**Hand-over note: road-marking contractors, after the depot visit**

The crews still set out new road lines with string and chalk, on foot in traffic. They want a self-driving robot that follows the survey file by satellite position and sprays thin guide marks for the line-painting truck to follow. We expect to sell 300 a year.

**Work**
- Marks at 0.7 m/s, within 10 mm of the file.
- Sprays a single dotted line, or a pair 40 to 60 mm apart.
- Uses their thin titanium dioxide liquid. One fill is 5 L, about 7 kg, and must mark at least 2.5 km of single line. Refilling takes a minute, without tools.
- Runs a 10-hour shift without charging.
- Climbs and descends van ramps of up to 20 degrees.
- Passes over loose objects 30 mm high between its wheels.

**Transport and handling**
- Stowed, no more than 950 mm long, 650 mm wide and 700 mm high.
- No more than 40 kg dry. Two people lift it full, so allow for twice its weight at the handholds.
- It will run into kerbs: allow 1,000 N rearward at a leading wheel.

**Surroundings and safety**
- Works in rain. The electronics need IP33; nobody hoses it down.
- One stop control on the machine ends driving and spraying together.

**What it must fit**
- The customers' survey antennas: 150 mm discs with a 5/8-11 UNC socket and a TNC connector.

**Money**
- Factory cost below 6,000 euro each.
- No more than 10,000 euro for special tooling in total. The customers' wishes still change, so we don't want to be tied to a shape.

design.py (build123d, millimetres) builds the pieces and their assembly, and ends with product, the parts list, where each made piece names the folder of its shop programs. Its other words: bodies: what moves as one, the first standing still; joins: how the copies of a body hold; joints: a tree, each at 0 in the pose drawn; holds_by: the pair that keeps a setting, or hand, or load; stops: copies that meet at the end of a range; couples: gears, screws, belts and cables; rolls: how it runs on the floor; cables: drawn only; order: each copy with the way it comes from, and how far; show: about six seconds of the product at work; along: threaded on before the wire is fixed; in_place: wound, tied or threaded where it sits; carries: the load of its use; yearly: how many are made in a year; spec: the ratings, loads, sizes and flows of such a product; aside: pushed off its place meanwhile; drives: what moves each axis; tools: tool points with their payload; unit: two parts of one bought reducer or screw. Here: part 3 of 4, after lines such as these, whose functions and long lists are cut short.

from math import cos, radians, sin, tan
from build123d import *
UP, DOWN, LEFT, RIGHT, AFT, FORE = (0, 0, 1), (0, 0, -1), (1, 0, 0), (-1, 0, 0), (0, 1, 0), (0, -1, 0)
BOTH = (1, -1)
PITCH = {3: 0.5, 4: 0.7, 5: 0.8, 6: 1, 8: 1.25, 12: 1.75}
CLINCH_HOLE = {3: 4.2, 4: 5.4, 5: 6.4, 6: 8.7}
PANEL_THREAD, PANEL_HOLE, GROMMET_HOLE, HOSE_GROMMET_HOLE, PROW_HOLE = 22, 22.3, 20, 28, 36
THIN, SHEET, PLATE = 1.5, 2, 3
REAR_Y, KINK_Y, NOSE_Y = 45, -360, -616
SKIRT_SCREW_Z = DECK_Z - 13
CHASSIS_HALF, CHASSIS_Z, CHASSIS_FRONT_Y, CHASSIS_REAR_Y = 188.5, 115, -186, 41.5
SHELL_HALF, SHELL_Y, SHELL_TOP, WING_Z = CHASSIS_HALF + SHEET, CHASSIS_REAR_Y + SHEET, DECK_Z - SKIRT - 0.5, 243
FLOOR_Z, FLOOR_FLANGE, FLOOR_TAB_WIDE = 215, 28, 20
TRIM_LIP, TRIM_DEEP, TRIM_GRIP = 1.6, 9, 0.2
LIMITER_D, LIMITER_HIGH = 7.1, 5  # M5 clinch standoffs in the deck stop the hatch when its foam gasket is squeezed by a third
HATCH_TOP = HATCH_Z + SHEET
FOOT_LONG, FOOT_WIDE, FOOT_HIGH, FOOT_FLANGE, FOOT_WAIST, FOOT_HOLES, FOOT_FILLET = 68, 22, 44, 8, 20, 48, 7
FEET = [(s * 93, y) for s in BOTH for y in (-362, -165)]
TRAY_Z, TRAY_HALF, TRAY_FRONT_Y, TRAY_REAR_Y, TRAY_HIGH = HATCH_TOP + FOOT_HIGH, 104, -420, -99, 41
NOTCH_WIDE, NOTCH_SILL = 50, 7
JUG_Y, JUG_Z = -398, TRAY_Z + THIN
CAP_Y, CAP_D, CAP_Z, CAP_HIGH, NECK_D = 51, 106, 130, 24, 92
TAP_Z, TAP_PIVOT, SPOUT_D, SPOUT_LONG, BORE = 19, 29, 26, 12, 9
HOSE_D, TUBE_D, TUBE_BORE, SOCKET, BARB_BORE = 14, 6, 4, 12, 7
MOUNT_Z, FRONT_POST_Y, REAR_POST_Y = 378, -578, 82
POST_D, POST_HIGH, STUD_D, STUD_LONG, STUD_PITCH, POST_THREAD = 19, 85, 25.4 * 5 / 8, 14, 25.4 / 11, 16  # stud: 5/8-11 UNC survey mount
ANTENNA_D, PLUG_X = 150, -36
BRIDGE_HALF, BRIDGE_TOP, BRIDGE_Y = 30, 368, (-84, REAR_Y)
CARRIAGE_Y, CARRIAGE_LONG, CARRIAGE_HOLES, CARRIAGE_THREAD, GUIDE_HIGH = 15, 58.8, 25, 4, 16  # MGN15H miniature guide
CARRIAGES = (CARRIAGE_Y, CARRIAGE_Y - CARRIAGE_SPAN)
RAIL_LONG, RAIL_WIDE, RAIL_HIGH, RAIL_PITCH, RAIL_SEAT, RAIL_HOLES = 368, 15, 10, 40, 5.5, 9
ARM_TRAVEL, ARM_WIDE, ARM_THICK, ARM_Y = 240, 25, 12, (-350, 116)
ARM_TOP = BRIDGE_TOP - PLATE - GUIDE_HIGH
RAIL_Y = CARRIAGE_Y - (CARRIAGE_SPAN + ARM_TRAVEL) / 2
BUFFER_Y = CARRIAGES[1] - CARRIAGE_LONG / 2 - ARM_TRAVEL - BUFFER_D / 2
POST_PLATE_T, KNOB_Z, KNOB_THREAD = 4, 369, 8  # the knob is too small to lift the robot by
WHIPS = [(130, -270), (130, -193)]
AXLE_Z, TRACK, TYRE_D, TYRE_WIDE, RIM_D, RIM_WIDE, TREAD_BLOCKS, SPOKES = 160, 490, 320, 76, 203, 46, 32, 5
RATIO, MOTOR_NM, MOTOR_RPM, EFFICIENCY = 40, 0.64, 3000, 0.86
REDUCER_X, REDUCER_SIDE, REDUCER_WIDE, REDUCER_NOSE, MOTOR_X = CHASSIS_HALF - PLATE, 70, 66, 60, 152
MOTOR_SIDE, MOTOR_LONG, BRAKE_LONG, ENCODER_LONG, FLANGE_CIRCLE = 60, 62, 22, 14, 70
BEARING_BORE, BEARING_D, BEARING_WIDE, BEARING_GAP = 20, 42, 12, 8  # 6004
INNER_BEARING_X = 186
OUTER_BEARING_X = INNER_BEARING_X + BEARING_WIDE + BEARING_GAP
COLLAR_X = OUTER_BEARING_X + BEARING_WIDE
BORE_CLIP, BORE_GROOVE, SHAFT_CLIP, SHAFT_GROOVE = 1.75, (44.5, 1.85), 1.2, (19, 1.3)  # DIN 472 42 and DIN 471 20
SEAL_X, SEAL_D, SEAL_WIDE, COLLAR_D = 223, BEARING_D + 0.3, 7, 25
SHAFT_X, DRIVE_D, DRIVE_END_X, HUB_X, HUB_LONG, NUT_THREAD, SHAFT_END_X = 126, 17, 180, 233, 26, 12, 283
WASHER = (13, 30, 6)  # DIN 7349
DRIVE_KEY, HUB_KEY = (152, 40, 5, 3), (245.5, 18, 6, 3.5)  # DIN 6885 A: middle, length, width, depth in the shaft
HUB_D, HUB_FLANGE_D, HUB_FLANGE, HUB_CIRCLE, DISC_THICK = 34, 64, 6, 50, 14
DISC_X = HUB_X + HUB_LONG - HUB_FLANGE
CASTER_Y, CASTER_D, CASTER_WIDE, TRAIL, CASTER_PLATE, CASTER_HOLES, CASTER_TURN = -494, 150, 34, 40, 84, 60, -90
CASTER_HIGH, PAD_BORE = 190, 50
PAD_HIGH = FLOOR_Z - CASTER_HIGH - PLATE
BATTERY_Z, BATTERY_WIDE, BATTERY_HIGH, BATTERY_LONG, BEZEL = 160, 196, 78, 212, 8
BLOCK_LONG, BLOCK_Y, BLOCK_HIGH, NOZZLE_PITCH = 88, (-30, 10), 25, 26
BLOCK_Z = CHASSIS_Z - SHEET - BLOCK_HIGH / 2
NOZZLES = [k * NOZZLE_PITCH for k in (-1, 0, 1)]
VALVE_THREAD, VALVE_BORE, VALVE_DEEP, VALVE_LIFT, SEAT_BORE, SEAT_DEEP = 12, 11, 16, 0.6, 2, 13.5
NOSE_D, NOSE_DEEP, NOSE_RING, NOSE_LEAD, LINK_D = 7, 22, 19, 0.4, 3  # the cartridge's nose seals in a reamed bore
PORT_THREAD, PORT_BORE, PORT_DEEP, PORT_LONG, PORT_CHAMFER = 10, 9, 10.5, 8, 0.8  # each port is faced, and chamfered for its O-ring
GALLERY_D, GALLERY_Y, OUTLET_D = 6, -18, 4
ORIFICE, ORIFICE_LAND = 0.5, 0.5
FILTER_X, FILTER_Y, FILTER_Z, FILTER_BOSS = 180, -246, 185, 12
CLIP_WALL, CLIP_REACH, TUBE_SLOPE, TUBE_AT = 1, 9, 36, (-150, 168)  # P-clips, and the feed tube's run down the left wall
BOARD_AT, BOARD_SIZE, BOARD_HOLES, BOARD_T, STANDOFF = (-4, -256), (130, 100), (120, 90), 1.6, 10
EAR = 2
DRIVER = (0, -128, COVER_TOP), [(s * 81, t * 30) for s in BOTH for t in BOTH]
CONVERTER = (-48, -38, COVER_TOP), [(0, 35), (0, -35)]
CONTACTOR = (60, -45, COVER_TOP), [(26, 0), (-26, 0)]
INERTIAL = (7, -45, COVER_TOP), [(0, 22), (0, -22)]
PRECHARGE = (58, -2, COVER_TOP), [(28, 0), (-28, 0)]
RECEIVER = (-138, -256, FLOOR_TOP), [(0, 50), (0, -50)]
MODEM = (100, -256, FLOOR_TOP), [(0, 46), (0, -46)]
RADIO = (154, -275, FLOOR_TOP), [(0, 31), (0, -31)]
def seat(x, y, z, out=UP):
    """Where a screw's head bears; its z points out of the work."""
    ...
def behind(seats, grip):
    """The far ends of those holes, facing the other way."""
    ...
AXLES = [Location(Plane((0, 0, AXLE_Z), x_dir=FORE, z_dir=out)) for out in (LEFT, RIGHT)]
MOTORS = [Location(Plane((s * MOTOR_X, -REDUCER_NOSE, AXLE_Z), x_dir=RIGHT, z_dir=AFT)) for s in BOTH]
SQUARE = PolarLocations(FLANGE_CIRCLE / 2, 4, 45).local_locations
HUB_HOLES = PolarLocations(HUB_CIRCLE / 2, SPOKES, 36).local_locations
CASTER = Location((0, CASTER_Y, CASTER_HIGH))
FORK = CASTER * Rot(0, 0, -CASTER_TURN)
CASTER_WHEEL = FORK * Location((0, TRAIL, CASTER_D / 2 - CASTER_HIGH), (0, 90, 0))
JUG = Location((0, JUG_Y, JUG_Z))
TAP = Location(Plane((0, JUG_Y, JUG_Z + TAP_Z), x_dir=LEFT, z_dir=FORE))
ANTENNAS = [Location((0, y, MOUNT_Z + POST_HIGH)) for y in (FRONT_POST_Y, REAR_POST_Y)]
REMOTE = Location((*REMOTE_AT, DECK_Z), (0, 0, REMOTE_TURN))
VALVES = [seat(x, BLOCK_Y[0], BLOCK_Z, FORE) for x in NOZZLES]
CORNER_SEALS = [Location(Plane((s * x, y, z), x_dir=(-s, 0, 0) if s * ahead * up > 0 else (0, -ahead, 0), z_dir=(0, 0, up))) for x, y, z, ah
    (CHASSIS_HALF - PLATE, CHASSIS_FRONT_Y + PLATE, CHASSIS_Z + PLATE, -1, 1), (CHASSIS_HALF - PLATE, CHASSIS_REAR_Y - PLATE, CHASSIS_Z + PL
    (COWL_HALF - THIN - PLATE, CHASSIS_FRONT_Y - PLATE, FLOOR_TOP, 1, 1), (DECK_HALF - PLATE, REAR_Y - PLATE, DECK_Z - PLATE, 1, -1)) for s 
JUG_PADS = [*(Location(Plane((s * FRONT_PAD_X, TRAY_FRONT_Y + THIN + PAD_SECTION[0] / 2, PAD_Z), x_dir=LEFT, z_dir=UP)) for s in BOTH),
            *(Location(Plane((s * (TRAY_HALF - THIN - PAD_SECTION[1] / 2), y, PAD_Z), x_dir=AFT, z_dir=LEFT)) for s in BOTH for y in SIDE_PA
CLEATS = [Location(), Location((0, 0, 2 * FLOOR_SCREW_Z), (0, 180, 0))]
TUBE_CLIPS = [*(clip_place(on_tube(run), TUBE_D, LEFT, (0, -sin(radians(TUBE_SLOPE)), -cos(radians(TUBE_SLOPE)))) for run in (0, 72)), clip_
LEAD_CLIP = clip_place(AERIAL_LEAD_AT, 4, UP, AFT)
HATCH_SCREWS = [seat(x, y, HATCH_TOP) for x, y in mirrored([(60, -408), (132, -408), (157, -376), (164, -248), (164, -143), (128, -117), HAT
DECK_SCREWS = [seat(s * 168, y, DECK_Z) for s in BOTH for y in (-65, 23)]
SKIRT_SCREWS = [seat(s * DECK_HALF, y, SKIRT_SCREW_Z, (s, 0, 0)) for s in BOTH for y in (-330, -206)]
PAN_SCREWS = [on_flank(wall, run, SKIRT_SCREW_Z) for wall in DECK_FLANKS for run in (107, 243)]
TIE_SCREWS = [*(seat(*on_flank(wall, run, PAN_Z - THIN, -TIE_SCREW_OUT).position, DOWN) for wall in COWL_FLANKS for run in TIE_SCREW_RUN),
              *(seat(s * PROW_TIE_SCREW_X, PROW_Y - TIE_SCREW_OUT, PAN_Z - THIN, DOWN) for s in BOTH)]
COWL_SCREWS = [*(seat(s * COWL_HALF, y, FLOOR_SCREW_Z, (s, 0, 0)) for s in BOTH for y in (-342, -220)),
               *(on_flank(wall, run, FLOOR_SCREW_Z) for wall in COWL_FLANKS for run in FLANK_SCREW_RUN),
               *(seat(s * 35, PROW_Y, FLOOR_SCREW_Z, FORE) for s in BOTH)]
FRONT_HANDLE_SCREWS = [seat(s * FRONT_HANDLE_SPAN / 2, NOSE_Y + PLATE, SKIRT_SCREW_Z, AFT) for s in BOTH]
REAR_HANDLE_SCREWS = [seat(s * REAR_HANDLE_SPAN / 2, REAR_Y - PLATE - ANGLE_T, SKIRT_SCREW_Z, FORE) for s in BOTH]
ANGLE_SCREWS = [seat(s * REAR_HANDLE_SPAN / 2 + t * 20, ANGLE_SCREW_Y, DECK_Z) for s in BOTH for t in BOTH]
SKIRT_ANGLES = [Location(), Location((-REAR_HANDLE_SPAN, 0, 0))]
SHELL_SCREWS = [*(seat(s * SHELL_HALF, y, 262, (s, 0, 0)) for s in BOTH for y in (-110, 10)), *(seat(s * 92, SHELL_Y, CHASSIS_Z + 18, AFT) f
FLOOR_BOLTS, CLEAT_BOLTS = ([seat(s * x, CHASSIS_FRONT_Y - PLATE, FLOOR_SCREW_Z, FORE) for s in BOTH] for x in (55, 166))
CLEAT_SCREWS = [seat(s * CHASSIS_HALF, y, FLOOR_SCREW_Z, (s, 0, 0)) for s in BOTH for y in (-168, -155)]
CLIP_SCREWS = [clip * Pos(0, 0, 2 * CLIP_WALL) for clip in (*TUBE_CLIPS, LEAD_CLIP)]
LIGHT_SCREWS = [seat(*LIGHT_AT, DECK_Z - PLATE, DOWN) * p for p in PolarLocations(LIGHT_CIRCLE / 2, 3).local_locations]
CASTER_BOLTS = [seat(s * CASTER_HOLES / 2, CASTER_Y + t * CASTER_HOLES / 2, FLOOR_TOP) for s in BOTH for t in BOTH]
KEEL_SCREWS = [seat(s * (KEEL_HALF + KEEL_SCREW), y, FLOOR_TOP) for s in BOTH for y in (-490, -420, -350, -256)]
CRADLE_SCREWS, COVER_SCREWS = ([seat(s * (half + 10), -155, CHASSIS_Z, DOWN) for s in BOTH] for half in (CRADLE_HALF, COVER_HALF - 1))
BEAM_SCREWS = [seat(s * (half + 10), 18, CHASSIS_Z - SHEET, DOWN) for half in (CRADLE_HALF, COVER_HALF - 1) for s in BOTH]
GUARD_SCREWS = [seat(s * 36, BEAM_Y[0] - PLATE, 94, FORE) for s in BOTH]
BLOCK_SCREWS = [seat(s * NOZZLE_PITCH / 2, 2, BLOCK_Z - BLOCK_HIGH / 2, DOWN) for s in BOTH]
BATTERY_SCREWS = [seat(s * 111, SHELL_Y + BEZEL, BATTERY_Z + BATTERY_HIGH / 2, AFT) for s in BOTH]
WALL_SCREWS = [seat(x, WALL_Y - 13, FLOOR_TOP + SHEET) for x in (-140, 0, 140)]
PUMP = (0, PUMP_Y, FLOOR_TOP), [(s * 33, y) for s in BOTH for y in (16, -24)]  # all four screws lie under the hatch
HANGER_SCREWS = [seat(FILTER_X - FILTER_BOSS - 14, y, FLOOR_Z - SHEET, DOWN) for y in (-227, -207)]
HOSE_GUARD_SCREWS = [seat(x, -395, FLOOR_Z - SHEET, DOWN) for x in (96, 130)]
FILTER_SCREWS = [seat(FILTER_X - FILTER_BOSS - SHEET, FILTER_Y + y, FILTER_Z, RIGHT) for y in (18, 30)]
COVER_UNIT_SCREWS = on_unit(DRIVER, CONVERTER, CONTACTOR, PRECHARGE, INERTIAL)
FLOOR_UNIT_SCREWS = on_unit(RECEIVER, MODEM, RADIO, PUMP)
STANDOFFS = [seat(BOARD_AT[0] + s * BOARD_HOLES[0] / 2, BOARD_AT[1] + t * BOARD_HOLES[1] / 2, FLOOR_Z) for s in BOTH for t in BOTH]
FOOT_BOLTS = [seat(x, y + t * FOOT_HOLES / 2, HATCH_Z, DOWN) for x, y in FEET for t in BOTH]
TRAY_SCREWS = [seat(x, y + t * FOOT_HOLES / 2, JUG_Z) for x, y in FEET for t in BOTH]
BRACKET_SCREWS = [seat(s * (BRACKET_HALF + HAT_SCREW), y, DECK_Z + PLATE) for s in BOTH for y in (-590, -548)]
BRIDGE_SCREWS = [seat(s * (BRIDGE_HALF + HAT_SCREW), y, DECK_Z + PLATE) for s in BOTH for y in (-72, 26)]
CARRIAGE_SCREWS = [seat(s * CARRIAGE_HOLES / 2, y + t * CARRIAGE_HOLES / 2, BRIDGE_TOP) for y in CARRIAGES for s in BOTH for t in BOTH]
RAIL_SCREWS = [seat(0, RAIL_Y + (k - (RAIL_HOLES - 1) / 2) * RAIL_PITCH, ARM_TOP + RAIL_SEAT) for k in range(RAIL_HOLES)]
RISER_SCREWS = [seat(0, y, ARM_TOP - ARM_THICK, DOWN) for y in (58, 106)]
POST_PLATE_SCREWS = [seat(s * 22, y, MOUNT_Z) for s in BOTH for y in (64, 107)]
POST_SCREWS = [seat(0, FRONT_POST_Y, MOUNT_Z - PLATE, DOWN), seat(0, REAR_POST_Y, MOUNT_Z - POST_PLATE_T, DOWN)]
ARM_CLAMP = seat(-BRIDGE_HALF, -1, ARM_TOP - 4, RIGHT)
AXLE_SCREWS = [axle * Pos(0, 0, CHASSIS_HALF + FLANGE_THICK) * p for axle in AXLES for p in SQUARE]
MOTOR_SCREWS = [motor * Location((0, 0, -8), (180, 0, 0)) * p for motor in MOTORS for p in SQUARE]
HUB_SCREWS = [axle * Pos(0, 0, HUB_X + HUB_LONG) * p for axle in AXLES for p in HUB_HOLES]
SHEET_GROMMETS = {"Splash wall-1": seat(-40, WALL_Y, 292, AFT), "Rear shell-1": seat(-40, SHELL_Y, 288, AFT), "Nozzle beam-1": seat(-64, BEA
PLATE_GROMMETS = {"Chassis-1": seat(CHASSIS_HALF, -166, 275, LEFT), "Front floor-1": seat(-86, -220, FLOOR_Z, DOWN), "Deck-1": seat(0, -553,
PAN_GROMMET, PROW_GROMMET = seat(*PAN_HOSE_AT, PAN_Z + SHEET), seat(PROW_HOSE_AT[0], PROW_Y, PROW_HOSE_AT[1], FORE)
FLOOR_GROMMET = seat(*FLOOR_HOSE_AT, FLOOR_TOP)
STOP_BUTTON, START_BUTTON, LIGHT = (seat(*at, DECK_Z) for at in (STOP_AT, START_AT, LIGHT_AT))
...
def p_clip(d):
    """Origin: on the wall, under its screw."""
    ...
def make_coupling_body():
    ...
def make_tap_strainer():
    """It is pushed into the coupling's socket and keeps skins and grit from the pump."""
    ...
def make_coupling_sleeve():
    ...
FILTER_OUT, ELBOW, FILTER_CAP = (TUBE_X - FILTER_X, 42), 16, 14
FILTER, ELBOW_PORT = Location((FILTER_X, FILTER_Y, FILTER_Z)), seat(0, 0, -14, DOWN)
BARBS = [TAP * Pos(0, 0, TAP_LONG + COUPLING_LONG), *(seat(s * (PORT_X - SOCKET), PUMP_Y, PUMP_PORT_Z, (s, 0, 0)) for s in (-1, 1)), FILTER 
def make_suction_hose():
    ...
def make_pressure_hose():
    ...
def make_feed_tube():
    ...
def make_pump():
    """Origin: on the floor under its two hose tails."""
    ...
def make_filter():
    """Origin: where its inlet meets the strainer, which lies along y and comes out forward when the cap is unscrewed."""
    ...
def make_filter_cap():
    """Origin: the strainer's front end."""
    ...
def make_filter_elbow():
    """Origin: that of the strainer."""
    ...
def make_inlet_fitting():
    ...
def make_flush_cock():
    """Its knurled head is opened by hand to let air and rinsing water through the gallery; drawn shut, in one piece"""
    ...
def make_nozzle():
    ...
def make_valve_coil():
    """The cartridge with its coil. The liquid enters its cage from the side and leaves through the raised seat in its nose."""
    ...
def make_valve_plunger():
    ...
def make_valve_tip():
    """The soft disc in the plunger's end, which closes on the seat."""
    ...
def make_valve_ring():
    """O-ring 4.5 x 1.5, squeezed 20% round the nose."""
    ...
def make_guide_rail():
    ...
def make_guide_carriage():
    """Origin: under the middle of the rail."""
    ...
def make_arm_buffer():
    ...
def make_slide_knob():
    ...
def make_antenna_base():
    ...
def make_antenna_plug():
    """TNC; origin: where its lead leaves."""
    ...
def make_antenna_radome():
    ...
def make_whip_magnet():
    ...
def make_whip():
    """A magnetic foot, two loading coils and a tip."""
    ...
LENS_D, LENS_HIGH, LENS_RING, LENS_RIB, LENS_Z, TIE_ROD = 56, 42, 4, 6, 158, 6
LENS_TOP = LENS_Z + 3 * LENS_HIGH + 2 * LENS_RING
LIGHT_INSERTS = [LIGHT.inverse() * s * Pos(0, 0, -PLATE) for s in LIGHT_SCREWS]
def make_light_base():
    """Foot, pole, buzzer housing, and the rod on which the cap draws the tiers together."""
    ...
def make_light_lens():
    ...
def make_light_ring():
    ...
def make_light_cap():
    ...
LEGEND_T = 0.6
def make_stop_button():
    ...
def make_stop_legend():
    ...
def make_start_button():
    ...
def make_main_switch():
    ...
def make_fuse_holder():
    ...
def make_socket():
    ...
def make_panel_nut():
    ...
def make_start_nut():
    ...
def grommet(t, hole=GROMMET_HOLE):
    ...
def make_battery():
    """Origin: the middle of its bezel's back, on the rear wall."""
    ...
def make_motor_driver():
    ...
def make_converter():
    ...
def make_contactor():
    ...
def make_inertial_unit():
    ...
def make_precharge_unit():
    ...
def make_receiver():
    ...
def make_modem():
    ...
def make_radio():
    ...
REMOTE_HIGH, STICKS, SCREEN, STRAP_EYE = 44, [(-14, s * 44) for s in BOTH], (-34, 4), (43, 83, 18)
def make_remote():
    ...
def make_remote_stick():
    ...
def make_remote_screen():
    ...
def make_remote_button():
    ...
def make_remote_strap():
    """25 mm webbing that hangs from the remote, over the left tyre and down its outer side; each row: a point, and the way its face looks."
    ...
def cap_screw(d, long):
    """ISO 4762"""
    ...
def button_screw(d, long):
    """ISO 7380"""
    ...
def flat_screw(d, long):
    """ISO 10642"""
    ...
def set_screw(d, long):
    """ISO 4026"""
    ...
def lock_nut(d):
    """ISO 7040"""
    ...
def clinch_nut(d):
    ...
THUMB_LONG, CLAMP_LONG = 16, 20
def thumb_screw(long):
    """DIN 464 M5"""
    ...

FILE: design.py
# Clinch nuts, by the sheet that they are pressed into; those in stainless sheet are of the hardened kind
NUTS_M4 = {
    "Deck-1": behind(BRACKET_SCREWS + BRIDGE_SCREWS, 2 * PLATE),
    "Nose pan-1": behind(PAN_SCREWS, PLATE + SHEET) + behind(TIE_SCREWS, THIN + SHEET),
    "Nozzle beam-1": behind(GUARD_SCREWS, PLATE + SHEET),
    "Cowl-1": behind(SKIRT_SCREWS, PLATE + THIN),
    "Chassis-1": behind(BLOCK_SCREWS, BLOCK_HIGH + SHEET + PLATE) + behind(SHELL_SCREWS, SHEET + PLATE) + behind(CLIP_SCREWS[:3], 2 * CLIP_WALL + PLATE),
    "Corner cleat-1": behind(CLEAT_SCREWS[:2], 2 * PLATE),
    "Corner cleat-2": behind(CLEAT_SCREWS[2:], 2 * PLATE),
    "Front floor-1": behind(COWL_SCREWS, THIN + PLATE) + behind(WALL_SCREWS + FLOOR_UNIT_SCREWS + HANGER_SCREWS + HOSE_GUARD_SCREWS, SHEET + PLATE),
    "Battery cradle-1": behind(CRADLE_SCREWS, PLATE + SHEET) + behind(BEAM_SCREWS[:2], PLATE + 2 * SHEET),
    "Battery cover-1": behind(COVER_SCREWS, PLATE + SHEET) + behind(BEAM_SCREWS[2:], PLATE + 2 * SHEET) + behind(COVER_UNIT_SCREWS + CLIP_SCREWS[3:], EAR + SHEET),
}
NUTS_M5 = {
    "Caster beam-1": behind(KEEL_SCREWS, 2 * PLATE),
    "Chassis-1": behind(DECK_SCREWS, 2 * PLATE),
    "Rear shell-1": behind(BATTERY_SCREWS, BEZEL + SHEET),
    "Guide bridge-1": behind([ARM_CLAMP], PLATE),
}
NUTS_M6 = {"Chassis-1": behind(FLOOR_BOLTS, 2 * PLATE), "Corner cleat-1": behind(CLEAT_BOLTS[:1], 3 * PLATE), "Corner cleat-2": behind(CLEAT_BOLTS[1:], 3 * PLATE)}
PANEL_NUTS = behind([STOP_BUTTON], PLATE) + behind([BATTERY_SOCKET], SHEET) + behind([MAIN_SWITCH, FUSE_HOLDER], THIN)
BOARD_Z = FLOOR_Z + STANDOFF

# Screws of one size, by what they hold; all but the thumb screws and those with lock nuts go in with medium threadlocker
M4X10 = {"shell": SHELL_SCREWS, "cowl": COWL_SCREWS, "skirt": SKIRT_SCREWS, "pan": PAN_SCREWS, "cradle": CRADLE_SCREWS, "cover": COVER_SCREWS, "wall": WALL_SCREWS, "hanger": HANGER_SCREWS,
         "floor units": FLOOR_UNIT_SCREWS, "bracket": BRACKET_SCREWS, "bridge": BRIDGE_SCREWS, "cleats": CLEAT_SCREWS, "guard": GUARD_SCREWS, "hose guard": HOSE_GUARD_SCREWS}
M4X8 = {"cover units": COVER_UNIT_SCREWS, "filter": FILTER_SCREWS, "light": LIGHT_SCREWS, "tube clips": CLIP_SCREWS[:3], "lead clip": CLIP_SCREWS[3:], "ties": TIE_SCREWS}
M4X12 = {"beam": BEAM_SCREWS, "post plate": POST_PLATE_SCREWS}
M5X10 = {"hatch": HATCH_SCREWS, "deck": DECK_SCREWS, "tray": TRAY_SCREWS, "caster beam": KEEL_SCREWS}
M6X12 = {"front handle": FRONT_HANDLE_SCREWS, "floor": FLOOR_BOLTS}
M3X6 = {"carriage": CARRIAGE_SCREWS, "board": [s * Pos(0, 0, STANDOFF + BOARD_T) for s in STANDOFFS]}


def copies(piece, places):
    places = [p for group in places.values() for p in group] if isinstance(places, dict) else places
    return [place * piece for place in places]


def on_axles(*xs):
    return [axle * Pos(0, 0, x) for axle in AXLES for x in xs]


if __name__ == "__main__":
    here, lens = Location(), make_light_lens()
    lens_z = [LENS_Z + k * (LENS_HIGH + LENS_RING) for k in range(3)]
    assembly = Compound(children=[
        here * make_chassis(),  # Chassis-1
        *copies(make_corner_cleat(), CLEATS),  # Corner cleat
        *copies(make_corner_seal(), CORNER_SEALS),  # Corner seal
        here * make_rear_shell(),  # Rear shell-1
        here * make_deck(),  # Deck-1
        here * make_nose_pan(),  # Nose pan-1
        here * make_front_floor(),  # Front floor-1
        here * make_caster_beam(),  # Caster beam-1
        here * make_cowl(),  # Cowl-1
        here * make_splash_wall(),  # Splash wall-1
        here * make_wall_seal(),  # Wall seal-1
        here * make_battery_cradle(),  # Battery cradle-1
        here * make_battery_cover(),  # Battery cover-1
        here * make_nozzle_beam(),  # Nozzle beam-1
        here * make_nozzle_guard(),  # Nozzle guard-1
        here * make_filter_hanger(),  # Filter hanger-1
        here * make_hose_guard(),  # Hose guard-1
        *copies(make_skirt_angle(), SKIRT_ANGLES),  # Skirt angle
        Location((0, NOSE_Y, SKIRT_SCREW_Z), (0, 0, 180)) * make_front_handle(),  # Front handle-1
        Location((0, REAR_Y, SKIRT_SCREW_Z)) * make_rear_handle(),  # Rear handle-1
        here * make_hatch(),  # Hatch-1
        here * make_hatch_gasket(),  # Hatch gasket-1
        *copies(ring(5, LIMITER_D, LIMITER_HIGH), [s * Pos(0, 0, -SHEET - LIMITER_HIGH) for s in HATCH_SCREWS]),  # Hatch standoff
        hatch_trim_place(0) * make_hatch_front_trim(),  # Hatch front trim-1
        *copies(make_hatch_flank_trim(), [hatch_trim_place(1, s) for s in BOTH]),  # Hatch flank trim
        *copies(make_hatch_side_trim(), [hatch_trim_place(2, s) for s in BOTH]),  # Hatch side trim
        hatch_trim_place(3) * make_hatch_rear_trim(),  # Hatch rear trim-1
        *copies(make_tray_foot(), [Location((x, y, HATCH_TOP)) for x, y in FEET]),  # Tray foot
        here * make_tank_tray(),  # Tank tray-1
        *copies(make_jug_pad(), JUG_PADS),  # Jug pad
        *copies(make_tray_side_trim(), [tray_trim_place(s * (TRAY_HALF - THIN / 2), TRAY_FRONT_Y - TRIM_LIP, AFT) for s in BOTH]),  # Tray side trim
        tray_trim_place(-TRAY_TRIM_HALF, TRAY_REAR_Y - THIN / 2, LEFT) * make_tray_rear_trim(),  # Tray rear trim-1
        *copies(make_tray_front_trim(), [tray_trim_place(x, TRAY_FRONT_Y + THIN / 2, LEFT) for x in (NOTCH_WIDE / 2, -TRAY_TRIM_HALF)]),  # Tray front trim
        here * make_antenna_bracket(),  # Antenna bracket-1
        here * make_guide_bridge(),  # Guide bridge-1
        *copies(make_guide_carriage(), [Location((0, y, ARM_TOP)) for y in CARRIAGES]),  # Guide carriage
        Location((0, RAIL_Y, ARM_TOP)) * make_guide_rail(),  # Guide rail-1
        Location((0, 0, ARM_TOP)) * make_antenna_arm(),  # Antenna arm-1
        Location((0, BUFFER_Y, ARM_TOP)) * make_arm_buffer(),  # Arm buffer-1
        Location((0, REAR_POST_Y, ARM_TOP)) * make_riser(),  # Riser-1
        here * make_post_plate(),  # Post plate-1
        seat(0, ARM_Y[1], KNOB_Z, AFT) * make_slide_knob(),  # Slide knob-1
        *copies(make_antenna_post(), [p * Pos(0, 0, -POST_HIGH) for p in ANTENNAS]),  # Antenna post
        *copies(make_antenna_base(), ANTENNAS),  # Antenna base
        *copies(make_antenna_radome(), ANTENNAS),  # Antenna radome
        *copies(make_antenna_plug(), [p * Pos(PLUG_X, 0, -4) for p in ANTENNAS]),  # Antenna plug
        *copies(make_whip(), [Location((*at, HATCH_TOP)) for at in WHIPS]),  # Whip
        *copies(make_whip_magnet(), [Location((*at, HATCH_TOP)) for at in WHIPS]),  # Whip magnet
        *copies(make_bearing_housing(), on_axles(CHASSIS_HALF)),  # Bearing housing
        *copies(make_half_shaft(), AXLES),  # Half shaft
        *copies(make_bearing_inner(), on_axles(INNER_BEARING_X, OUTER_BEARING_X)),  # Bearing inner ring
        *copies(make_bearing_outer(), on_axles(INNER_BEARING_X, OUTER_BEARING_X)),  # Bearing outer ring
        *copies(make_inner_spacer(), on_axles(INNER_BEARING_X + BEARING_WIDE)),  # Inner spacer
        *copies(make_outer_spacer(), on_axles(INNER_BEARING_X + BEARING_WIDE)),  # Outer spacer
        *copies(make_shaft_circlip(), on_axles(INNER_BEARING_X - SHAFT_CLIP)),  # Shaft circlip
        *copies(make_bore_circlip(), on_axles(COLLAR_X)),  # Bore circlip
        *copies(make_lip_seal(), on_axles(SEAL_X)),  # Lip seal
        *copies(make_drive_key(), on_axles(DRIVE_KEY[0])),  # Drive key
        *copies(make_hub_key(), on_axles(HUB_KEY[0])),  # Hub key
        *copies(make_wheel_hub(), on_axles(HUB_X)),  # Wheel hub
        *copies(make_rim(), on_axles(TRACK / 2)),  # Rim
        *copies(make_tyre(), on_axles(TRACK / 2)),  # Tyre
        *copies(ring(*WASHER), on_axles(HUB_X + HUB_LONG)),  # Wheel washer
        *copies(lock_nut(12), on_axles(HUB_X + HUB_LONG + WASHER[2])),  # Wheel nut
        *copies(make_reducer_case(), on_axles(REDUCER_X)),  # Reducer case
        *copies(make_reducer_output(), on_axles(REDUCER_X)),  # Reducer output
        *copies(make_reducer_pinion(), MOTORS),  # Reducer pinion
        *copies(set_screw(4, 5), [m * PINION_SCREW for m in MOTORS]),  # Pinion screw
        *copies(make_motor_stator(), MOTORS),  # Motor stator
        *copies(make_motor_rotor(), MOTORS),  # Motor rotor
        *copies(make_motor_brake(), [m * Pos(0, 0, -MOTOR_LONG) for m in MOTORS]),  # Motor brake
        *copies(make_motor_encoder(), [m * Pos(0, 0, -MOTOR_LONG - BRAKE_LONG) for m in MOTORS]),  # Motor encoder
        CASTER * Pos(0, 0, PLATE) * make_caster_pad(),  # Caster pad-1
        CASTER * make_caster_plate(),  # Caster plate-1
        FORK * make_caster_fork(),  # Caster fork-1
        CASTER_WHEEL * make_caster_wheel(),  # Caster wheel-1
        CASTER_WHEEL * make_caster_tyre(),  # Caster tyre-1
        JUG * make_jug(),  # Jug-1
        here * make_jug_strap(),  # Jug strap-1
        JUG * Pos(0, CAP_Y, CAP_Z) * make_filler_cap(),  # Filler cap-1
        JUG * Pos(0, CAP_Y, CAP_Z + CAP_HIGH - 0.8) * make_vent_plug(),  # Vent plug-1
        TAP * make_tap_body(),  # Tap body-1
        JUG * Pos(0, -TAP_PIVOT, TAP_Z) * make_tap_lever(),  # Tap lever-1
        TAP * Pos(0, 0, TAP_LONG) * make_coupling_body(),  # Coupling body-1
        TAP * Pos(0, 0, TAP_LONG) * make_coupling_sleeve(),  # Coupling sleeve-1
        TAP * Pos(0, 0, TAP_LONG + SOCKET) * make_tap_strainer(),  # Tap strainer-1
        here * make_suction_hose(),  # Suction hose-1
        Location(PUMP[0]) * make_pump(),  # Pump-1
        here * make_pressure_hose(),  # Pressure hose-1
        FILTER * make_filter(),  # Filter-1
        FILTER * seat(0, -9, 0, FORE) * make_filter_cap(),  # Filter cap-1

        FILTER * make_filter_elbow(),  # Filter elbow-1
        here * make_feed_tube(),  # Feed tube-1
        *copies(make_hose_clip(), BARBS),  # Hose clip
        *copies(p_clip(TUBE_D), TUBE_CLIPS),  # Tube clip
        LEAD_CLIP * p_clip(4),  # Lead clip-1
        Location((0, 0, BLOCK_Z)) * make_manifold(),  # Manifold-1
        seat(BLOCK_LONG / 2, GALLERY_Y, BLOCK_Z, LEFT) * make_inlet_fitting(),  # Inlet fitting-1
        Location(Plane((-BLOCK_LONG / 2, GALLERY_Y, BLOCK_Z), x_dir=DOWN, z_dir=RIGHT)) * make_flush_cock(),  # Flush cock-1
        *copies(make_valve_coil(), VALVES),  # Valve coil
        *copies(make_valve_plunger(), VALVES),  # Valve plunger
        *copies(make_valve_tip(), VALVES),  # Valve tip
        *copies(make_valve_ring(), [valve * Pos(0, 0, -NOSE_RING) for valve in VALVES]),  # Valve ring
        *copies(make_nozzle(), [seat(x, 0, BLOCK_Z - BLOCK_HIGH / 2, DOWN) for x in NOZZLES]),  # Nozzle
        Location((0, SHELL_Y, BATTERY_Z + BATTERY_HIGH / 2)) * make_battery(),  # Battery-1
        Location((*BOARD_AT, BOARD_Z)) * make_controller_board(),  # Controller board-1
        Location(DRIVER[0]) * make_motor_driver(),  # Motor driver-1
        Location(CONVERTER[0]) * make_converter(),  # Converter-1
        Location(CONTACTOR[0]) * make_contactor(),  # Contactor-1
        Location(INERTIAL[0]) * make_inertial_unit(),  # Inertial unit-1
        Location(PRECHARGE[0]) * make_precharge_unit(),  # Precharge unit-1
        Location(RECEIVER[0]) * make_receiver(),  # Receiver-1
        Location(MODEM[0]) * make_modem(),  # Modem-1
        Location(RADIO[0]) * make_radio(),  # Radio-1
        LIGHT * make_light_base(),  # Light base-1
        LIGHT * Pos(0, 0, lens_z[0]) * lens,  # Green lens-1
        LIGHT * Pos(0, 0, lens_z[1]) * lens,  # Amber lens-1
        LIGHT * Pos(0, 0, lens_z[2]) * lens,  # Red lens-1
        *copies(make_light_ring(), [LIGHT * Pos(0, 0, z + LENS_HIGH) for z in lens_z[:2]]),  # Light ring
        LIGHT * Pos(0, 0, LENS_TOP) * make_light_cap(),  # Light cap-1
        STOP_BUTTON * make_stop_legend(),  # Stop legend-1
        STOP_BUTTON * Pos(0, 0, LEGEND_T) * make_stop_button(),  # Stop button-1
        START_BUTTON * make_start_button(),  # Start button-1
        MAIN_SWITCH * make_main_switch(),  # Main switch-1
        FUSE_HOLDER * make_fuse_holder(),  # Fuse holder-1
        BATTERY_SOCKET * make_socket(),  # Power socket-1
        *copies(make_panel_nut(), PANEL_NUTS),  # Panel nut
        *copies(make_start_nut(), behind([START_BUTTON], PLATE)),  # Start button nut
        *copies(grommet(SHEET), SHEET_GROMMETS.values()),  # Sheet grommet
        *copies(grommet(PLATE), PLATE_GROMMETS.values()),  # Plate grommet
        PAN_GROMMET * grommet(SHEET, HOSE_GROMMET_HOLE),  # Pan grommet-1
        PROW_GROMMET * grommet(THIN, PROW_HOLE),  # Prow grommet-1
        FLOOR_GROMMET * grommet(PLATE, HOSE_GROMMET_HOLE),  # Floor grommet-1
        REMOTE * make_remote(),  # Remote-1
        *copies(make_remote_stick(), [REMOTE * Pos(*at, REMOTE_HIGH + 13) for at in STICKS]),  # Remote stick
        REMOTE * Pos(*SCREEN, REMOTE_HIGH) * make_remote_screen(),  # Remote screen-1
        REMOTE * Pos(5, 7, REMOTE_HIGH) * make_remote_button(),  # Remote button-1
        here * make_remote_strap(),  # Remote strap-1
        *copies(clinch_nut(4), NUTS_M4),  # Clinch nut M4
        *copies(clinch_nut(5), NUTS_M5),  # Clinch nut M5
        *copies(clinch_nut(6), NUTS_M6),  # Clinch nut M6
        *copies(ring(3, CLINCH_HOLE[3], STANDOFF), STANDOFFS),  # Standoff
        *copies(button_screw(3, 6), M3X6),  # Screw M3x6
        *copies(button_screw(4, 8), M4X8),  # Screw M4x8
        *copies(button_screw(4, 10), M4X10),  # Screw M4x10
        *copies(button_screw(4, 12), M4X12),  # Screw M4x12
        *copies(button_screw(5, 10), M5X10),  # Screw M5x10
        *copies(cap_screw(6, 12), M6X12),  # Screw M6x12
        *copies(cap_screw(6, 16), CLEAT_BOLTS),  # Cleat bolt
        *copies(cap_screw(6, 16), REAR_HANDLE_SCREWS),  # Rear handle screw
        *copies(flat_screw(4, 8), ANGLE_SCREWS),  # Angle screw
        *copies(cap_screw(3, 12), RAIL_SCREWS),  # Rail screw
        *copies(cap_screw(4, 35), BLOCK_SCREWS),  # Manifold screw
        *copies(cap_screw(5, 20), MOTOR_SCREWS),  # Motor screw
        *copies(cap_screw(5, 20), RISER_SCREWS),  # Riser screw
        *copies(cap_screw(6, 20), AXLE_SCREWS),  # Axle screw
        *copies(button_screw(6, 20), HUB_SCREWS),  # Hub screw
        *copies(button_screw(8, 16), POST_SCREWS),  # Post screw
        *copies(button_screw(5, 20), FOOT_BOLTS),  # Foot bolt
        *copies(lock_nut(5), behind(FOOT_BOLTS, SHEET + FOOT_FLANGE)),  # Foot nut
        *copies(button_screw(8, 45), CASTER_BOLTS),  # Caster bolt
        *copies(lock_nut(8), behind(CASTER_BOLTS, 2 * PLATE + PAD_HIGH + 4)),  # Caster nut
        *copies(thumb_screw(THUMB_LONG), BATTERY_SCREWS),  # Thumb screw
        ARM_CLAMP * Pos(0, 0, CLAMP_LONG + ARM_WIDE / 2 - BRIDGE_HALF) * thumb_screw(CLAMP_LONG),  # Clamp screw-1
    ])


def made(name, material, finish):
    return {name: {"folder": name.lower().replace(" ", "_"), "material": material, "finish": finish}}


def bought(what, finish, grams, material="steel", **more):
    return {"bought": what, "finish": finish, "material": material, "grams": grams, **more}


def a2(size):
    """A stainless fastener."""
    return {"bought": size, "finish": "stainless steel", "material": "stainless steel 304"}


def thread(place, d, long, male=False, pitch=None):
    """A thread that runs down from a seat."""
    return {"male": male, "d": d, "pitch": pitch or PITCH[d], "from": list(place.position), "to": list((place * Pos(0, 0, -long)).position)}


def names(piece, first, count=1):
    return [f"{piece}-{first + k}" for k in range(count)]


def put(*what, way=UP, travel=60):
    return {"put": list(what), "from": list(way), "travel": travel}


def each(piece, places, first=1, travel=25):
    """Steps that bring those copies in along their own axes."""
    ways = {}
    for name, place in zip(names(piece, first, len(places)), places):
        ways.setdefault(tuple(round(v, 4) for v in Plane(place).z_dir), []).append(name)
    return [put(*alike, way=way, travel=travel) for way, alike in ways.items()]


def first_of(groups, key):
    return 1 + sum(len(groups[k]) for k in list(groups)[:list(groups).index(key)])


SCREWS = {"Screw M3x6": M3X6, "Screw M4x8": M4X8, "Screw M4x10": M4X10, "Screw M4x12": M4X12, "Screw M5x10": M5X10, "Screw M6x12": M6X12}
NUTS = {"Clinch nut M4": NUTS_M4, "Clinch nut M5": NUTS_M5, "Clinch nut M6": NUTS_M6}


def screws(key, lists=SCREWS, travel=14):
    return [step for piece, groups in lists.items() if key in groups for step in each(piece, groups[key], first_of(groups, key), travel)]


def sheet_with_nuts(sheet, travel=5):
    return [put(sheet), *screws(sheet, NUTS, travel)]


def group(name, *steps):
    return {"group": name, "steps": list(steps)}


def drive_steps(n, out):
    """Gearmotor and axle of one side, into the chassis."""
    inward, bearing = [-v for v in out], lambda k: (f"Bearing inner ring-{k}", f"Bearing outer ring-{k}")
    return [
        group(f"gearmotor {n}", put(f"Reducer case-{n}", f"Reducer output-{n}", f"Reducer pinion-{n}"),
              put(*(f"Motor {part}-{n}" for part in ("stator", "rotor", "brake", "encoder")), way=FORE, travel=30),
              put(*names("Motor screw", 4 * n - 3, 4), way=FORE, travel=110), put(f"Pinion screw-{n}", travel=40)),
        {"put": [f"@gearmotor {n}"], "path": [[36 * inward[0], -6, 0], [0, 0, 220]]},
        group(f"axle {n}", put(f"Half shaft-{n}"), put(*bearing(2 * n), way=inward, travel=105),
              put(f"Inner spacer-{n}", f"Outer spacer-{n}", way=inward, travel=90), put(*bearing(2 * n - 1), way=inward, travel=80),
              put(f"Shaft circlip-{n}", way=inward, travel=65), put(f"Bearing housing-{n}", way=inward, travel=115),
              put(f"Bore circlip-{n}", way=out, travel=65), put(f"Lip seal-{n}", way=out), put(f"Drive key-{n}", f"Hub key-{n}", way=FORE, travel=10)),
        put(f"@axle {n}", way=out, travel=70), put(*names("Axle screw", 4 * n - 3, 4), way=out, travel=25)]


def wheel_steps(n, out):
    return [group(f"wheel {n}", put(f"Rim-{n}", f"Tyre-{n}"), put(f"Wheel hub-{n}", way=out), put(*names("Hub screw", SPOKES * (n - 1) + 1, SPOKES), way=out, travel=25)),
            put(f"@wheel {n}", way=out, travel=80), put(f"Wheel washer-{n}", way=out, travel=25), put(f"Wheel nut-{n}", way=out, travel=25)]


def wheel_body(n):
    single = ("Half shaft", "Inner spacer", "Shaft circlip", "Drive key", "Hub key", "Wheel hub", "Rim", "Tyre", "Wheel washer", "Wheel nut", "Reducer output")
    return [f"{piece}-{n}" for piece in single] + names("Bearing inner ring", 2 * n - 1, 2) + names("Hub screw", SPOKES * (n - 1) + 1, SPOKES)


def cable(d, *points, finish="black rubber"):
    """Points are on the frame, unless they name their body first."""
    return {"d": d, "finish": finish, "through": [[p[0], list(p[1:])] if len(p) == 4 else ["frame", list(p)] for p in points]}


def coil(x, y, r, z0, z1, start, end):
    """Spare lead laid in a circle, from one angle to the other."""
    steps = round(abs(end - start) / 30)
    turns = [radians(start + (end - start) * k / steps) for k in range(steps + 1)]
    return [(x + r * cos(a), y + r * sin(a), z0 + (z1 - z0) * k / steps) for k, a in enumerate(turns)]


def header(u, v):
    """The mouth of a keyed header on the controller board."""
    return BOARD_AT[0] + u, BOARD_AT[1] + v, BOARD_Z + BOARD_T + 1


HEADERS = {"supply": (-48, 42), "stop": (-47, -42), "start": (-30, -42), "pump": (-14, -42), "valves": (-58, 14), "light": (-26, 42), "contactor": (-7, 42), "precharge": (7, 42),
           "driver": (23, 42), "inertial": (42, 42), "receiver": (-58, -14), "modem": (58, 14), "radio": (58, -14)}


def lead(d, key, *points):
    """A lead that rises from its header."""
    x, y, z = header(*HEADERS[key])
    return cable(d, (x, y, z), (x, y, z + 12), *points)


RED, CORE, SIDES = "red rubber", 4.4, ((1, "left", LEFT), (2, "right", RIGHT))
YELLOW, BLACK, STAINLESS, ALUMINIUM, EPDM = "#f4a40e paint", "#1b1b1d paint", "stainless steel", "aluminium", "rubber EPDM"
AL5052, AL6061, SS304, S235 = "aluminium 5052-H32", "aluminium 6061-T6", "stainless steel 304", "mild steel S235"
MOTOR = "brushless servo motor 48 V 200 W 3000 rpm, 60 frame, with 24 V spring brake and 2500-line encoder"
REDUCER = "right-angle hypoid reducer 40:1, 45 N m, hollow shaft 17"
WHEEL, SWIVEL_CASTER = "pneumatic wheel 12 1/2 x 3, alloy rim", "plate swivel castor 150 mm, 100 kg, ball bearings"
GUIDE, ANTENNA = "miniature linear guide MGN15H, stainless", "GNSS survey antenna 150 mm, 5/8-11 UNC, TNC"
STACK_LIGHT, VALVE = "LED stack light 24 V 4 W, 3 tiers, with buzzer", "cartridge solenoid valve 24 V 3 W, normally closed, spring return, with its own seat, FKM tip and O-rings"
TAP_UNIT, COUPLING, HAND_REMOTE = "plug tap for canisters", "quick coupling for the tap's spout, with 10 mm hose tail", "2.4 GHz hand remote with neck strap"
WHIP, STRAINER = "whip antenna with magnet foot and SMA lead", "strainer 100 mesh with screw cap, swept 10 mm hose tail and 6 mm push-in elbow"
WHEEL_NM, WHEEL_SPEED = round(MOTOR_NM * RATIO * EFFICIENCY), MOTOR_RPM / RATIO * 6
ORIGIN = seat(0, 0, 0)
PANEL_BARREL = [thread(ORIGIN, PANEL_THREAD, 12, True, 1)]
MARK = 350

product = {
    "name": "GNSS road pre-marking robot",
    "yearly": 300,
    "pieces": {
        **made("Chassis", AL5052, BLACK), **made("Rear shell", AL5052, YELLOW), **made("Deck", AL5052, YELLOW), **made("Nose pan", AL5052, ALUMINIUM), **made("Front floor", AL5052, BLACK),
        **made("Cowl", SS304, STAINLESS), **made("Splash wall", AL5052, ALUMINIUM), **made("Battery cradle", AL5052, ALUMINIUM), **made("Battery cover", AL5052, ALUMINIUM),
        **made("Nozzle beam", SS304, STAINLESS), **made("Filter hanger", SS304, STAINLESS), **made("Front handle", S235, BLACK), **made("Rear handle", S235, BLACK),
        **made("Hatch", "stainless steel 430", STAINLESS), **made("Hatch gasket", "foam", "black rubber"), **made("Wall seal", "foam", "black rubber"), **made("Jug pad", EPDM, "black rubber"),
        **made("Hatch front trim", EPDM, "black rubber"), **made("Hatch flank trim", EPDM, "black rubber"), **made("Hatch side trim", EPDM, "black rubber"),
        **made("Hatch rear trim", EPDM, "black rubber"), **made("Tray side trim", EPDM, "black rubber"), **made("Tray rear trim", EPDM, "black rubber"),
        **made("Tray front trim", EPDM, "black rubber"), **made("Tray foot", AL6061, ALUMINIUM), **made("Tank tray", SS304, STAINLESS),
        **made("Antenna bracket", SS304, STAINLESS), **made("Guide bridge", SS304, STAINLESS), **made("Antenna arm", AL6061, "black anodised aluminium"),
        **made("Riser", AL6061, "black anodised aluminium"), **made("Post plate", AL6061, ALUMINIUM), **made("Antenna post", AL6061, ALUMINIUM),
        **made("Bearing housing", AL6061, ALUMINIUM), **made("Half shaft", "steel C45", "zinc steel"), **made("Inner spacer", "stainless steel 303", STAINLESS),
        **made("Outer spacer", "stainless steel 303", STAINLESS), **made("Wheel hub", "steel C45", "#b39a5a zinc steel"), **made("Manifold", AL6061, ALUMINIUM),
        **made("Corner cleat", S235, "zinc steel"), **made("Caster pad", AL6061, ALUMINIUM), **made("Controller board", "FR4", "green plastic"),
        **made("Caster beam", AL5052, BLACK), **made("Nozzle guard", AL5052, BLACK),
        **made("Hose guard", AL5052, BLACK), **made("Skirt angle", AL6061, ALUMINIUM),
        "Slide knob": bought("knob 20 mm with M5 x 8 stud", "black plastic", 12, "PA6", threads=[thread(ORIGIN, 5, KNOB_THREAD, True)]),
        "Jug strap": bought("webbing strap 25 mm with side-release buckle", "#1d1d1f fabric", 45, "fabric", flexible=True),
        "Corner seal": bought("polyurethane seam sealant", "black rubber", 0.3, "rubber"),
        "Bearing inner ring": {"bought": "BEARING 6004"}, "Bearing outer ring": {"bought": "BEARING 6004"},
        "Shaft circlip": bought("circlip DIN 471 20 x 1.2", "blackened steel", 2, "spring steel"),
        "Bore circlip": bought("circlip DIN 472 42 x 1.75", "blackened steel", 6, "spring steel", flexible=True),
        "Lip seal": bought("shaft seal 25 x 42 x 7", "black rubber", 9, "rubber NBR"),
        "Drive key": bought("parallel key DIN 6885 A 5 x 5 x 40", "steel", 8), "Hub key": bought("parallel key DIN 6885 A 6 x 6 x 18", "steel", 5),
        "Rim": bought(WHEEL, BLACK, 750, ALUMINIUM, threads=[thread(Pos(0, 0, DISC_X - TRACK / 2) * p, 6, DISC_THICK) for p in HUB_HOLES]),
        "Tyre": bought(WHEEL, "#2c2c2e rubber", 950, "rubber NR"),
        "Wheel washer": bought("thick washer DIN 7349 13 x 30 x 6", "zinc steel", 27), "Wheel nut": {"bought": "ISO7040 M12"},
        "Reducer case": bought(REDUCER, ALUMINIUM, 680, ALUMINIUM, threads=[
            *(thread(p, 6, 14) for p in SQUARE), *(thread(seat(REDUCER_NOSE, p.position.X, MOTOR_LINE + p.position.Y, LEFT), 5, 14) for p in SQUARE)]),
        "Reducer output": bought(REDUCER, "steel", 370), "Reducer pinion": bought(REDUCER, "steel", 80, threads=[thread(PINION_SCREW, 4, 5)]), "Pinion screw": {"bought": "ISO4026 M4x5"},
        "Motor stator": bought(MOTOR, BLACK, 620), "Motor rotor": bought(MOTOR, "steel", 260),
        "Motor brake": bought(MOTOR, "zinc steel", 280), "Motor encoder": bought(MOTOR, "black plastic", 50, "PA6-GF30"),
        "Caster plate": bought(SWIVEL_CASTER, "zinc steel", 350), "Caster fork": bought(SWIVEL_CASTER, "zinc steel", 450),
        "Caster wheel": bought(SWIVEL_CASTER, "#9aa0a4 plastic", 200, "PP"), "Caster tyre": bought(SWIVEL_CASTER, "#6d7276 rubber", 250, "rubber"),
        "Guide carriage": bought(GUIDE, STAINLESS, 92, SS304, threads=[thread(seat(s.position.X, s.position.Y - CARRIAGE_Y, GUIDE_HIGH), 3, CARRIAGE_THREAD) for s in CARRIAGE_SCREWS[:4]]),
        "Guide rail": bought(GUIDE, STAINLESS, 390, SS304),
        "Arm buffer": bought("stop post 20 x 14 with M5 stud", "black plastic", 10, threads=[thread(ORIGIN, 5, 10, True)]),
        "Antenna base": bought(ANTENNA, "#2e3032 paint", 280, ALUMINIUM, threads=[thread(seat(0, 0, 0, DOWN), STUD_D, STUD_LONG + 2, pitch=STUD_PITCH)]),
        "Antenna radome": bought(ANTENNA, "#f3f1ec plastic", 100, "ASA"), "Antenna plug": bought(ANTENNA, "nickel", 12, "brass C360"),
        "Whip": bought(WHIP, BLACK, 35), "Whip magnet": bought(WHIP, "steel", 10, "magnet"),
        "Jug": bought("water canister, 5 L fill", "#4f7fc4 clear", 380, "copolyester", threads=[
            thread(seat(0, CAP_Y, CAP_Z + CAP_HIGH - 3), NECK_D, 18, True, 4), thread(seat(0, -SPOUT_LONG, TAP_Z, FORE), SPOUT_D, 11, True, 3)]),
        "Filler cap": bought("canister screw cap", "#0a84e4 plastic", 45, "PP", threads=[thread(seat(0, 0, 0, DOWN), NECK_D, CAP_HIGH - 3, pitch=4)]),
        "Vent plug": bought("vent plug with strap", "#c4d2e6 plastic", 3, "silicone"),
        "Tap body": bought(TAP_UNIT, "#6f7780 plastic", 25, "PP", threads=[thread(seat(0, 0, 1, DOWN), SPOUT_D, 11, pitch=3)]),
        "Tap lever": bought(TAP_UNIT, "#0cb0c4 plastic", 15, "HDPE"),
        "Coupling body": bought(COUPLING, "#c8402c plastic", 30, "acetal (POM)"), "Coupling sleeve": bought(COUPLING, "black plastic", 10, "acetal (POM)"),
        "Tap strainer": bought("strainer washer 16 mm, 50 mesh", STAINLESS, 1, SS304),
        "Suction hose": bought("silicone hose 14 x 9", "#9b8378 plastic", 60, "silicone", tube=HOSE_D),
        "Pressure hose": bought("silicone hose 14 x 9, braided", "#9b8378 plastic", 32, "silicone", tube=HOSE_D),
        "Feed tube": bought("polyurethane tube 6 x 4", "#55524e plastic", 6, "TPU", tube=TUBE_D),
        "Hose clip": bought("open-ended ear clip for 14 mm hose", STAINLESS, 1.5, SS304, flexible=True),
        "Tube clip": bought("P-clip 6 mm", "black plastic", 1, "PA6"), "Lead clip": bought("P-clip 4 mm", "black plastic", 1, "PA6"),
        "Pump": bought("diaphragm pump 24 V 15 W, 3 bar, with inner bypass and 10 mm hose tails", "black plastic", 420, "PP"),
        "Filter cap": bought(STRAINER, "black plastic", 5, "PP", threads=[thread(seat(0, 0, 0, DOWN), FILTER_CAP, 7, pitch=1)]),
        "Filter elbow": bought(STRAINER, "#9b8378 plastic", 8, "PP", threads=[thread(ELBOW_PORT, PORT_THREAD, PORT_LONG, True, 1)]),
        "Filter": bought(STRAINER, "#3a3836 paint", 110, SS304, threads=[
            *(thread(Pos(SHEET - FILTER_X, -FILTER_Y, -FILTER_Z) * s, 4, 7.5) for s in FILTER_SCREWS), thread(seat(0, -15, 0, FORE), FILTER_CAP, 6, True, 1),
            thread(ELBOW_PORT, PORT_THREAD, PORT_LONG, pitch=1)]),
        "Inlet fitting": bought("push-in fitting M10 x 1 with O-ring, for 6 mm tube", STAINLESS, 14, SS304, threads=[thread(ORIGIN, PORT_THREAD, PORT_LONG, True, 1)]),
        "Flush cock": bought("drain cock M10 x 1 with O-ring", STAINLESS, 30, SS304, threads=[thread(ORIGIN, PORT_THREAD, PORT_LONG, True, 1)]),
        "Nozzle": bought(f"solid-stream nozzle M10 x 1 with O-ring, {ORIFICE} mm tip under a union nut", STAINLESS, 32, SS304, threads=[thread(ORIGIN, PORT_THREAD, PORT_LONG, True, 1)]),
        "Valve coil": bought(VALVE, "black plastic", 70, SS304, threads=[thread(ORIGIN, VALVE_THREAD, PORT_LONG, True, 1)]),
        "Valve plunger": bought(VALVE, STAINLESS, 7, "stainless steel 430"),
        "Valve tip": bought(VALVE, "black rubber", 0.1, "rubber FKM"), "Valve ring": bought(VALVE, "black rubber", 0.1, "rubber FKM"),
        "Battery": bought("lithium battery pack 48 V 20 Ah with protection board, thermistor, 30 A fuse and a lead with shrouded sleeves", "black plastic", 5100, "ABS V0"),
        "Motor driver": bought("dual servo driver 48 V 2 x 15 A, CAN, with brake outputs and 24 V torque-off input", "black anodised aluminium", 480, ALUMINIUM),
        "Converter": bought("DC converter 48 V to 24 V 5 A", ALUMINIUM, 200, ALUMINIUM),
        "Contactor": bought("DC contactor 48 V 30 A with mirror contact, coil 24 V 2 W", "black plastic", 120, "PBT-GF30 V0"),
        "Precharge unit": bought("precharge relay 60 V with 47 ohm 25 W resistor, coil 24 V 0.5 W", "black plastic", 45, "PBT-GF30 V0"),
        "Inertial unit": bought("inertial unit 100 Hz, 5 V 0.3 W", "#b0302a paint", 40, ALUMINIUM),
        "Fuse holder": bought("sealed panel fuse holder 22 mm with 5 A DC fuse, 10 x 38", "black plastic", 35, "PA6 V0", threads=PANEL_BARREL),
        "Receiver": bought("dual-antenna RTK receiver 10 Hz, 24 V 3 W", "#3a4a66 paint", 220, ALUMINIUM),
        "Modem": bought("4G modem 24 V 3 W", "#44474a paint", 130, ALUMINIUM),
        "Radio": bought("2.4 GHz remote receiver 5 V 0.5 W", "black plastic", 25, "ABS"),
        "Light base": bought(STACK_LIGHT, "black plastic", 190, "PC", threads=[*(thread(s, 4, 6) for s in LIGHT_INSERTS), thread(seat(0, 0, LENS_TOP + 7), TIE_ROD, 10, True)]),
        "Green lens": bought(STACK_LIGHT, "#10b060 plastic", 45, "PC"), "Amber lens": bought(STACK_LIGHT, "#eda03a plastic", 45, "PC"),
        "Red lens": bought(STACK_LIGHT, "#d8384c plastic", 45, "PC"), "Light ring": bought(STACK_LIGHT, "black plastic", 5, "PC"),
        "Light cap": bought(STACK_LIGHT, "black plastic", 12, "PC", threads=[thread(seat(0, 0, 0, DOWN), TIE_ROD, 9)]),
        "Stop legend": bought("stop legend ring 60 x 22", "#e6d800 plastic", 2, "PC"),
        "Stop button": bought("latching stop button 22 mm, two normally closed contacts, 24 V 3 A", STAINLESS, 35, SS304, threads=PANEL_BARREL),
        "Start button": bought("push button 12 mm 24 V", STAINLESS, 9, SS304, threads=[thread(ORIGIN, 12, 12, True, 1)]),
        "Main switch": bought("main switch with 20 A circuit breaker, 80 V DC, 22 mm", "black plastic", 45, "PA6 V0", threads=PANEL_BARREL),
        "Power socket": bought("keyed 2-pole panel inlet with plug, 60 V 30 A", "black plastic", 30, "PA6 V0", threads=PANEL_BARREL),
        "Panel nut": bought("panel nut M22 x 1", "zinc steel", 4, threads=[thread(seat(0, 0, 3), PANEL_THREAD, 3, pitch=1)]),
        "Start button nut": bought("panel nut M12 x 1", "zinc steel", 1, threads=[thread(seat(0, 0, 3), 12, 3, pitch=1)]),
        "Sheet grommet": bought("membrane grommet 20 x 2", "black rubber", 2, EPDM), "Plate grommet": bought("membrane grommet 20 x 3", "black rubber", 2, EPDM),
        "Pan grommet": bought("grommet 28 x 2", "black rubber", 3, EPDM), "Prow grommet": bought("grommet 36 x 1.5", "black rubber", 4, EPDM),
        "Floor grommet": bought("grommet 28 x 3", "black rubber", 3, EPDM),
        "Remote": bought(HAND_REMOTE, "#17191f plastic", 400, "ABS"), "Remote stick": bought(HAND_REMOTE, ALUMINIUM, 3, ALUMINIUM),
        "Remote screen": bought(HAND_REMOTE, "#e4efff plastic", 4, "PC"), "Remote button": bought(HAND_REMOTE, "#d81c3c plastic", 1, "PC"),
        "Remote strap": bought(HAND_REMOTE, "#1d1d1f fabric", 25, "fabric"),
        "Clinch nut M4": {"bought": "CLINCH M4"}, "Clinch nut M5": {"bought": "CLINCH M5"}, "Clinch nut M6": {"bought": "CLINCH M6"}, "Standoff": {"bought": "STANDOFF M3x10"},
        "Screw M3x6": a2("ISO7380 M3x6"), "Screw M4x8": a2("ISO7380 M4x8"), "Screw M4x10": a2("ISO7380 M4x10"),
        "Screw M4x12": a2("ISO7380 M4x12"), "Screw M5x10": a2("ISO7380 M5x10"), "Screw M6x12": a2("ISO4762 M6x12"),
        "Rail screw": a2("ISO4762 M3x12"), "Manifold screw": a2("ISO4762 M4x35"), "Motor screw": a2("ISO4762 M5x20"),
        "Riser screw": a2("ISO4762 M5x20"), "Axle screw": a2("ISO4762 M6x20"), "Hub screw": a2("ISO7380 M6x20"),
        "Post screw": a2("ISO7380 M8x16"), "Foot bolt": a2("ISO7380 M5x20"), "Foot nut": a2("ISO7040 M5"),
        "Caster bolt": a2("ISO7380 M8x45"), "Caster nut": a2("ISO7040 M8"), "Cleat bolt": a2("ISO4762 M6x16"), "Rear handle screw": a2("ISO4762 M6x16"),
        "Angle screw": bought("countersunk screw ISO 10642 M4 x 8", STAINLESS, 0.8, SS304, threads=[thread(Pos(0, 0, -2.5), 4, 5.5, True)]), "Hatch standoff": {"bought": "STANDOFF M5x5"},
        "Thumb screw": bought("knurled thumb screw DIN 464 M5 x 16", STAINLESS, 16, SS304, threads=[thread(ORIGIN, 5, THUMB_LONG, True)]),
        "Clamp screw": bought("knurled thumb screw DIN 464 M5 x 20", STAINLESS, 17, SS304, threads=[thread(ORIGIN, 5, CLAMP_LONG, True)]),
    },
    "bodies": {
        "frame": ["Chassis-1"],
        **{f"{side} wheel": wheel_body(n) for n, side, _ in SIDES},
        **{f"{side} rotor": [f"Motor rotor-{n}", f"Reducer pinion-{n}", f"Pinion screw-{n}"] for n, side, _ in SIDES},
        "fork": ["Caster fork-1"], "caster wheel": ["Caster wheel-1", "Caster tyre-1"],
        "arm": ["Antenna arm-1", "Guide rail-1", "Arm buffer-1", "Riser-1", "Slide knob-1", "Post plate-1", "Antenna post-2", "Post screw-2", "Antenna base-2", "Antenna radome-2", "Antenna plug-2",
                *names("Rail screw", 1, len(RAIL_SCREWS)), *names("Riser screw", 1, 2), *names("Screw M4x12", first_of(M4X12, "post plate"), 4)],
        "tap lever": ["Tap lever-1"],
        **{f"plunger {n}": [f"Valve plunger-{n}", f"Valve tip-{n}"] for n in (1, 2, 3)},
    },
    "joins": [
        *([nut, sheet, "press"] for piece, groups in NUTS.items() for sheet in groups for nut in names(piece, first_of(groups, sheet), len(groups[sheet]))),
        *([post, "Front floor-1", "press"] for post in names("Standoff", 1, 4)),
        *([post, "Deck-1", "press"] for post in names("Hatch standoff", 1, len(HATCH_SCREWS))),
        ["Hatch gasket-1", "Deck-1", "glue"], ["Wall seal-1", "Splash wall-1", "glue"], *([pad, "Tank tray-1", "glue"] for pad in names("Jug pad", 1, len(JUG_PADS))),
        *([f"Corner seal-{n}", sheet, "glue"] for n, sheet in enumerate(4 * ["Chassis-1"] + 2 * ["Front floor-1"] + 2 * ["Deck-1"], 1)),
        *([strip, "Hatch-1", "clamp"] for strip in ("Hatch front trim-1", "Hatch rear trim-1", *names("Hatch flank trim", 1, 2), *names("Hatch side trim", 1, 2))),
        *([strip, "Tank tray-1", "clamp"] for strip in ("Tray rear trim-1", *names("Tray side trim", 1, 2), *names("Tray front trim", 1, 2))),
        *([f"Bearing inner ring-{k}", f"Half shaft-{(k + 1) // 2}", "press"] for k in (1, 2, 3, 4)),
        *(join for n in (1, 2) for join in (
            [f"Shaft circlip-{n}", f"Half shaft-{n}", "snap"], [f"Bore circlip-{n}", f"Bearing housing-{n}", "snap"],
            [f"Lip seal-{n}", f"Bearing housing-{n}", "press"], [f"Whip magnet-{n}", "Hatch-1", "magnet"])),
        *([f"{piece}-{n}", sheet, "snap"] for piece, sheets in (("Sheet grommet", SHEET_GROMMETS), ("Plate grommet", PLATE_GROMMETS)) for n, sheet in enumerate(sheets, 1)),
        ["Pan grommet-1", "Nose pan-1", "snap"], ["Prow grommet-1", "Cowl-1", "snap"], ["Floor grommet-1", "Front floor-1", "snap"],
        ["Jug strap-1", "Tank tray-1", "glue"],  # its buckle is opened to swap the jug
        ["Jug-1", "Tank tray-1", "rests"], ["Vent plug-1", "Filler cap-1", "press"], ["Tap strainer-1", "Coupling body-1", "press"],
        ["Remote-1", "Deck-1", "rests"],  # the operator takes it and its strap off before the robot drives
        ["Coupling body-1", "Tap body-1", "press"],  # it seals on the spout and latches there until its sleeve is pressed
        *(join for n, (pipe, tail) in enumerate((("Suction hose-1", "Coupling body-1"), ("Suction hose-1", "Pump-1"), ("Pressure hose-1", "Pump-1"), ("Pressure hose-1", "Filter elbow-1")), 1)
          for join in ([pipe, tail, "press"], [f"Hose clip-{n}", pipe, "clamp"])),
        ["Feed tube-1", "Filter-1", "press"], ["Feed tube-1", "Inlet fitting-1", "press"],  # the collets of the push-in ports grip it
    ],
    "joints": [
        *({"name": f"{side} wheel", "type": "hinge", "on": "frame", "moves": f"{side} wheel", "at": [out[0] * TRACK / 2, 0, AXLE_Z], "axis": LEFT} for _, side, out in SIDES),
        *({"name": f"{side} rotor", "type": "hinge", "on": "frame", "moves": f"{side} rotor", "at": [out[0] * MOTOR_X, -REDUCER_NOSE, AXLE_Z], "axis": AFT} for _, side, out in SIDES),
        {"name": "swivel", "type": "hinge", "on": "frame", "moves": "fork", "at": [0, CASTER_Y, CASTER_HIGH - 16], "axis": UP},
        {"name": "caster wheel", "type": "hinge", "on": "fork", "moves": "caster wheel", "at": list(CASTER_WHEEL.position), "axis": list(Plane(CASTER_WHEEL).z_dir)},
        {"name": "antenna arm", "type": "slide", "on": "frame", "moves": "arm", "at": [0, sum(CARRIAGES) / 2, ARM_TOP + RAIL_HIGH / 2], "axis": AFT, "range": [0, ARM_TRAVEL],
         "holds_by": ["Clamp screw-1", "Antenna arm-1"]},
        {"name": "tap", "type": "hinge", "on": "frame", "moves": "tap lever", "at": [0, JUG_Y - TAP_PIVOT, JUG_Z + TAP_Z], "axis": UP, "range": [0, 90],
         "holds_by": ["Tap lever-1", "Tap body-1"]},
        *({"name": f"valve {n}", "type": "slide", "on": "frame", "moves": f"plunger {n}", "at": list(valve.position), "axis": FORE, "range": [0, VALVE_LIFT]}
          for n, valve in enumerate(VALVES, 1)),
    ],
    "stops": [{"joint": "antenna arm", "at": 0, "between": ["Riser-1", "Guide bridge-1"]},
              {"joint": "antenna arm", "at": ARM_TRAVEL, "between": ["Arm buffer-1", "Guide carriage-2"]}],
    "couples": [{"follows": f"{side} rotor", "drive": f"{side} wheel", "ratio": out[0] * RATIO, "between": [f"Reducer pinion-{n}", f"Reducer output-{n}"], "unit": True}
                for n, side, out in SIDES],
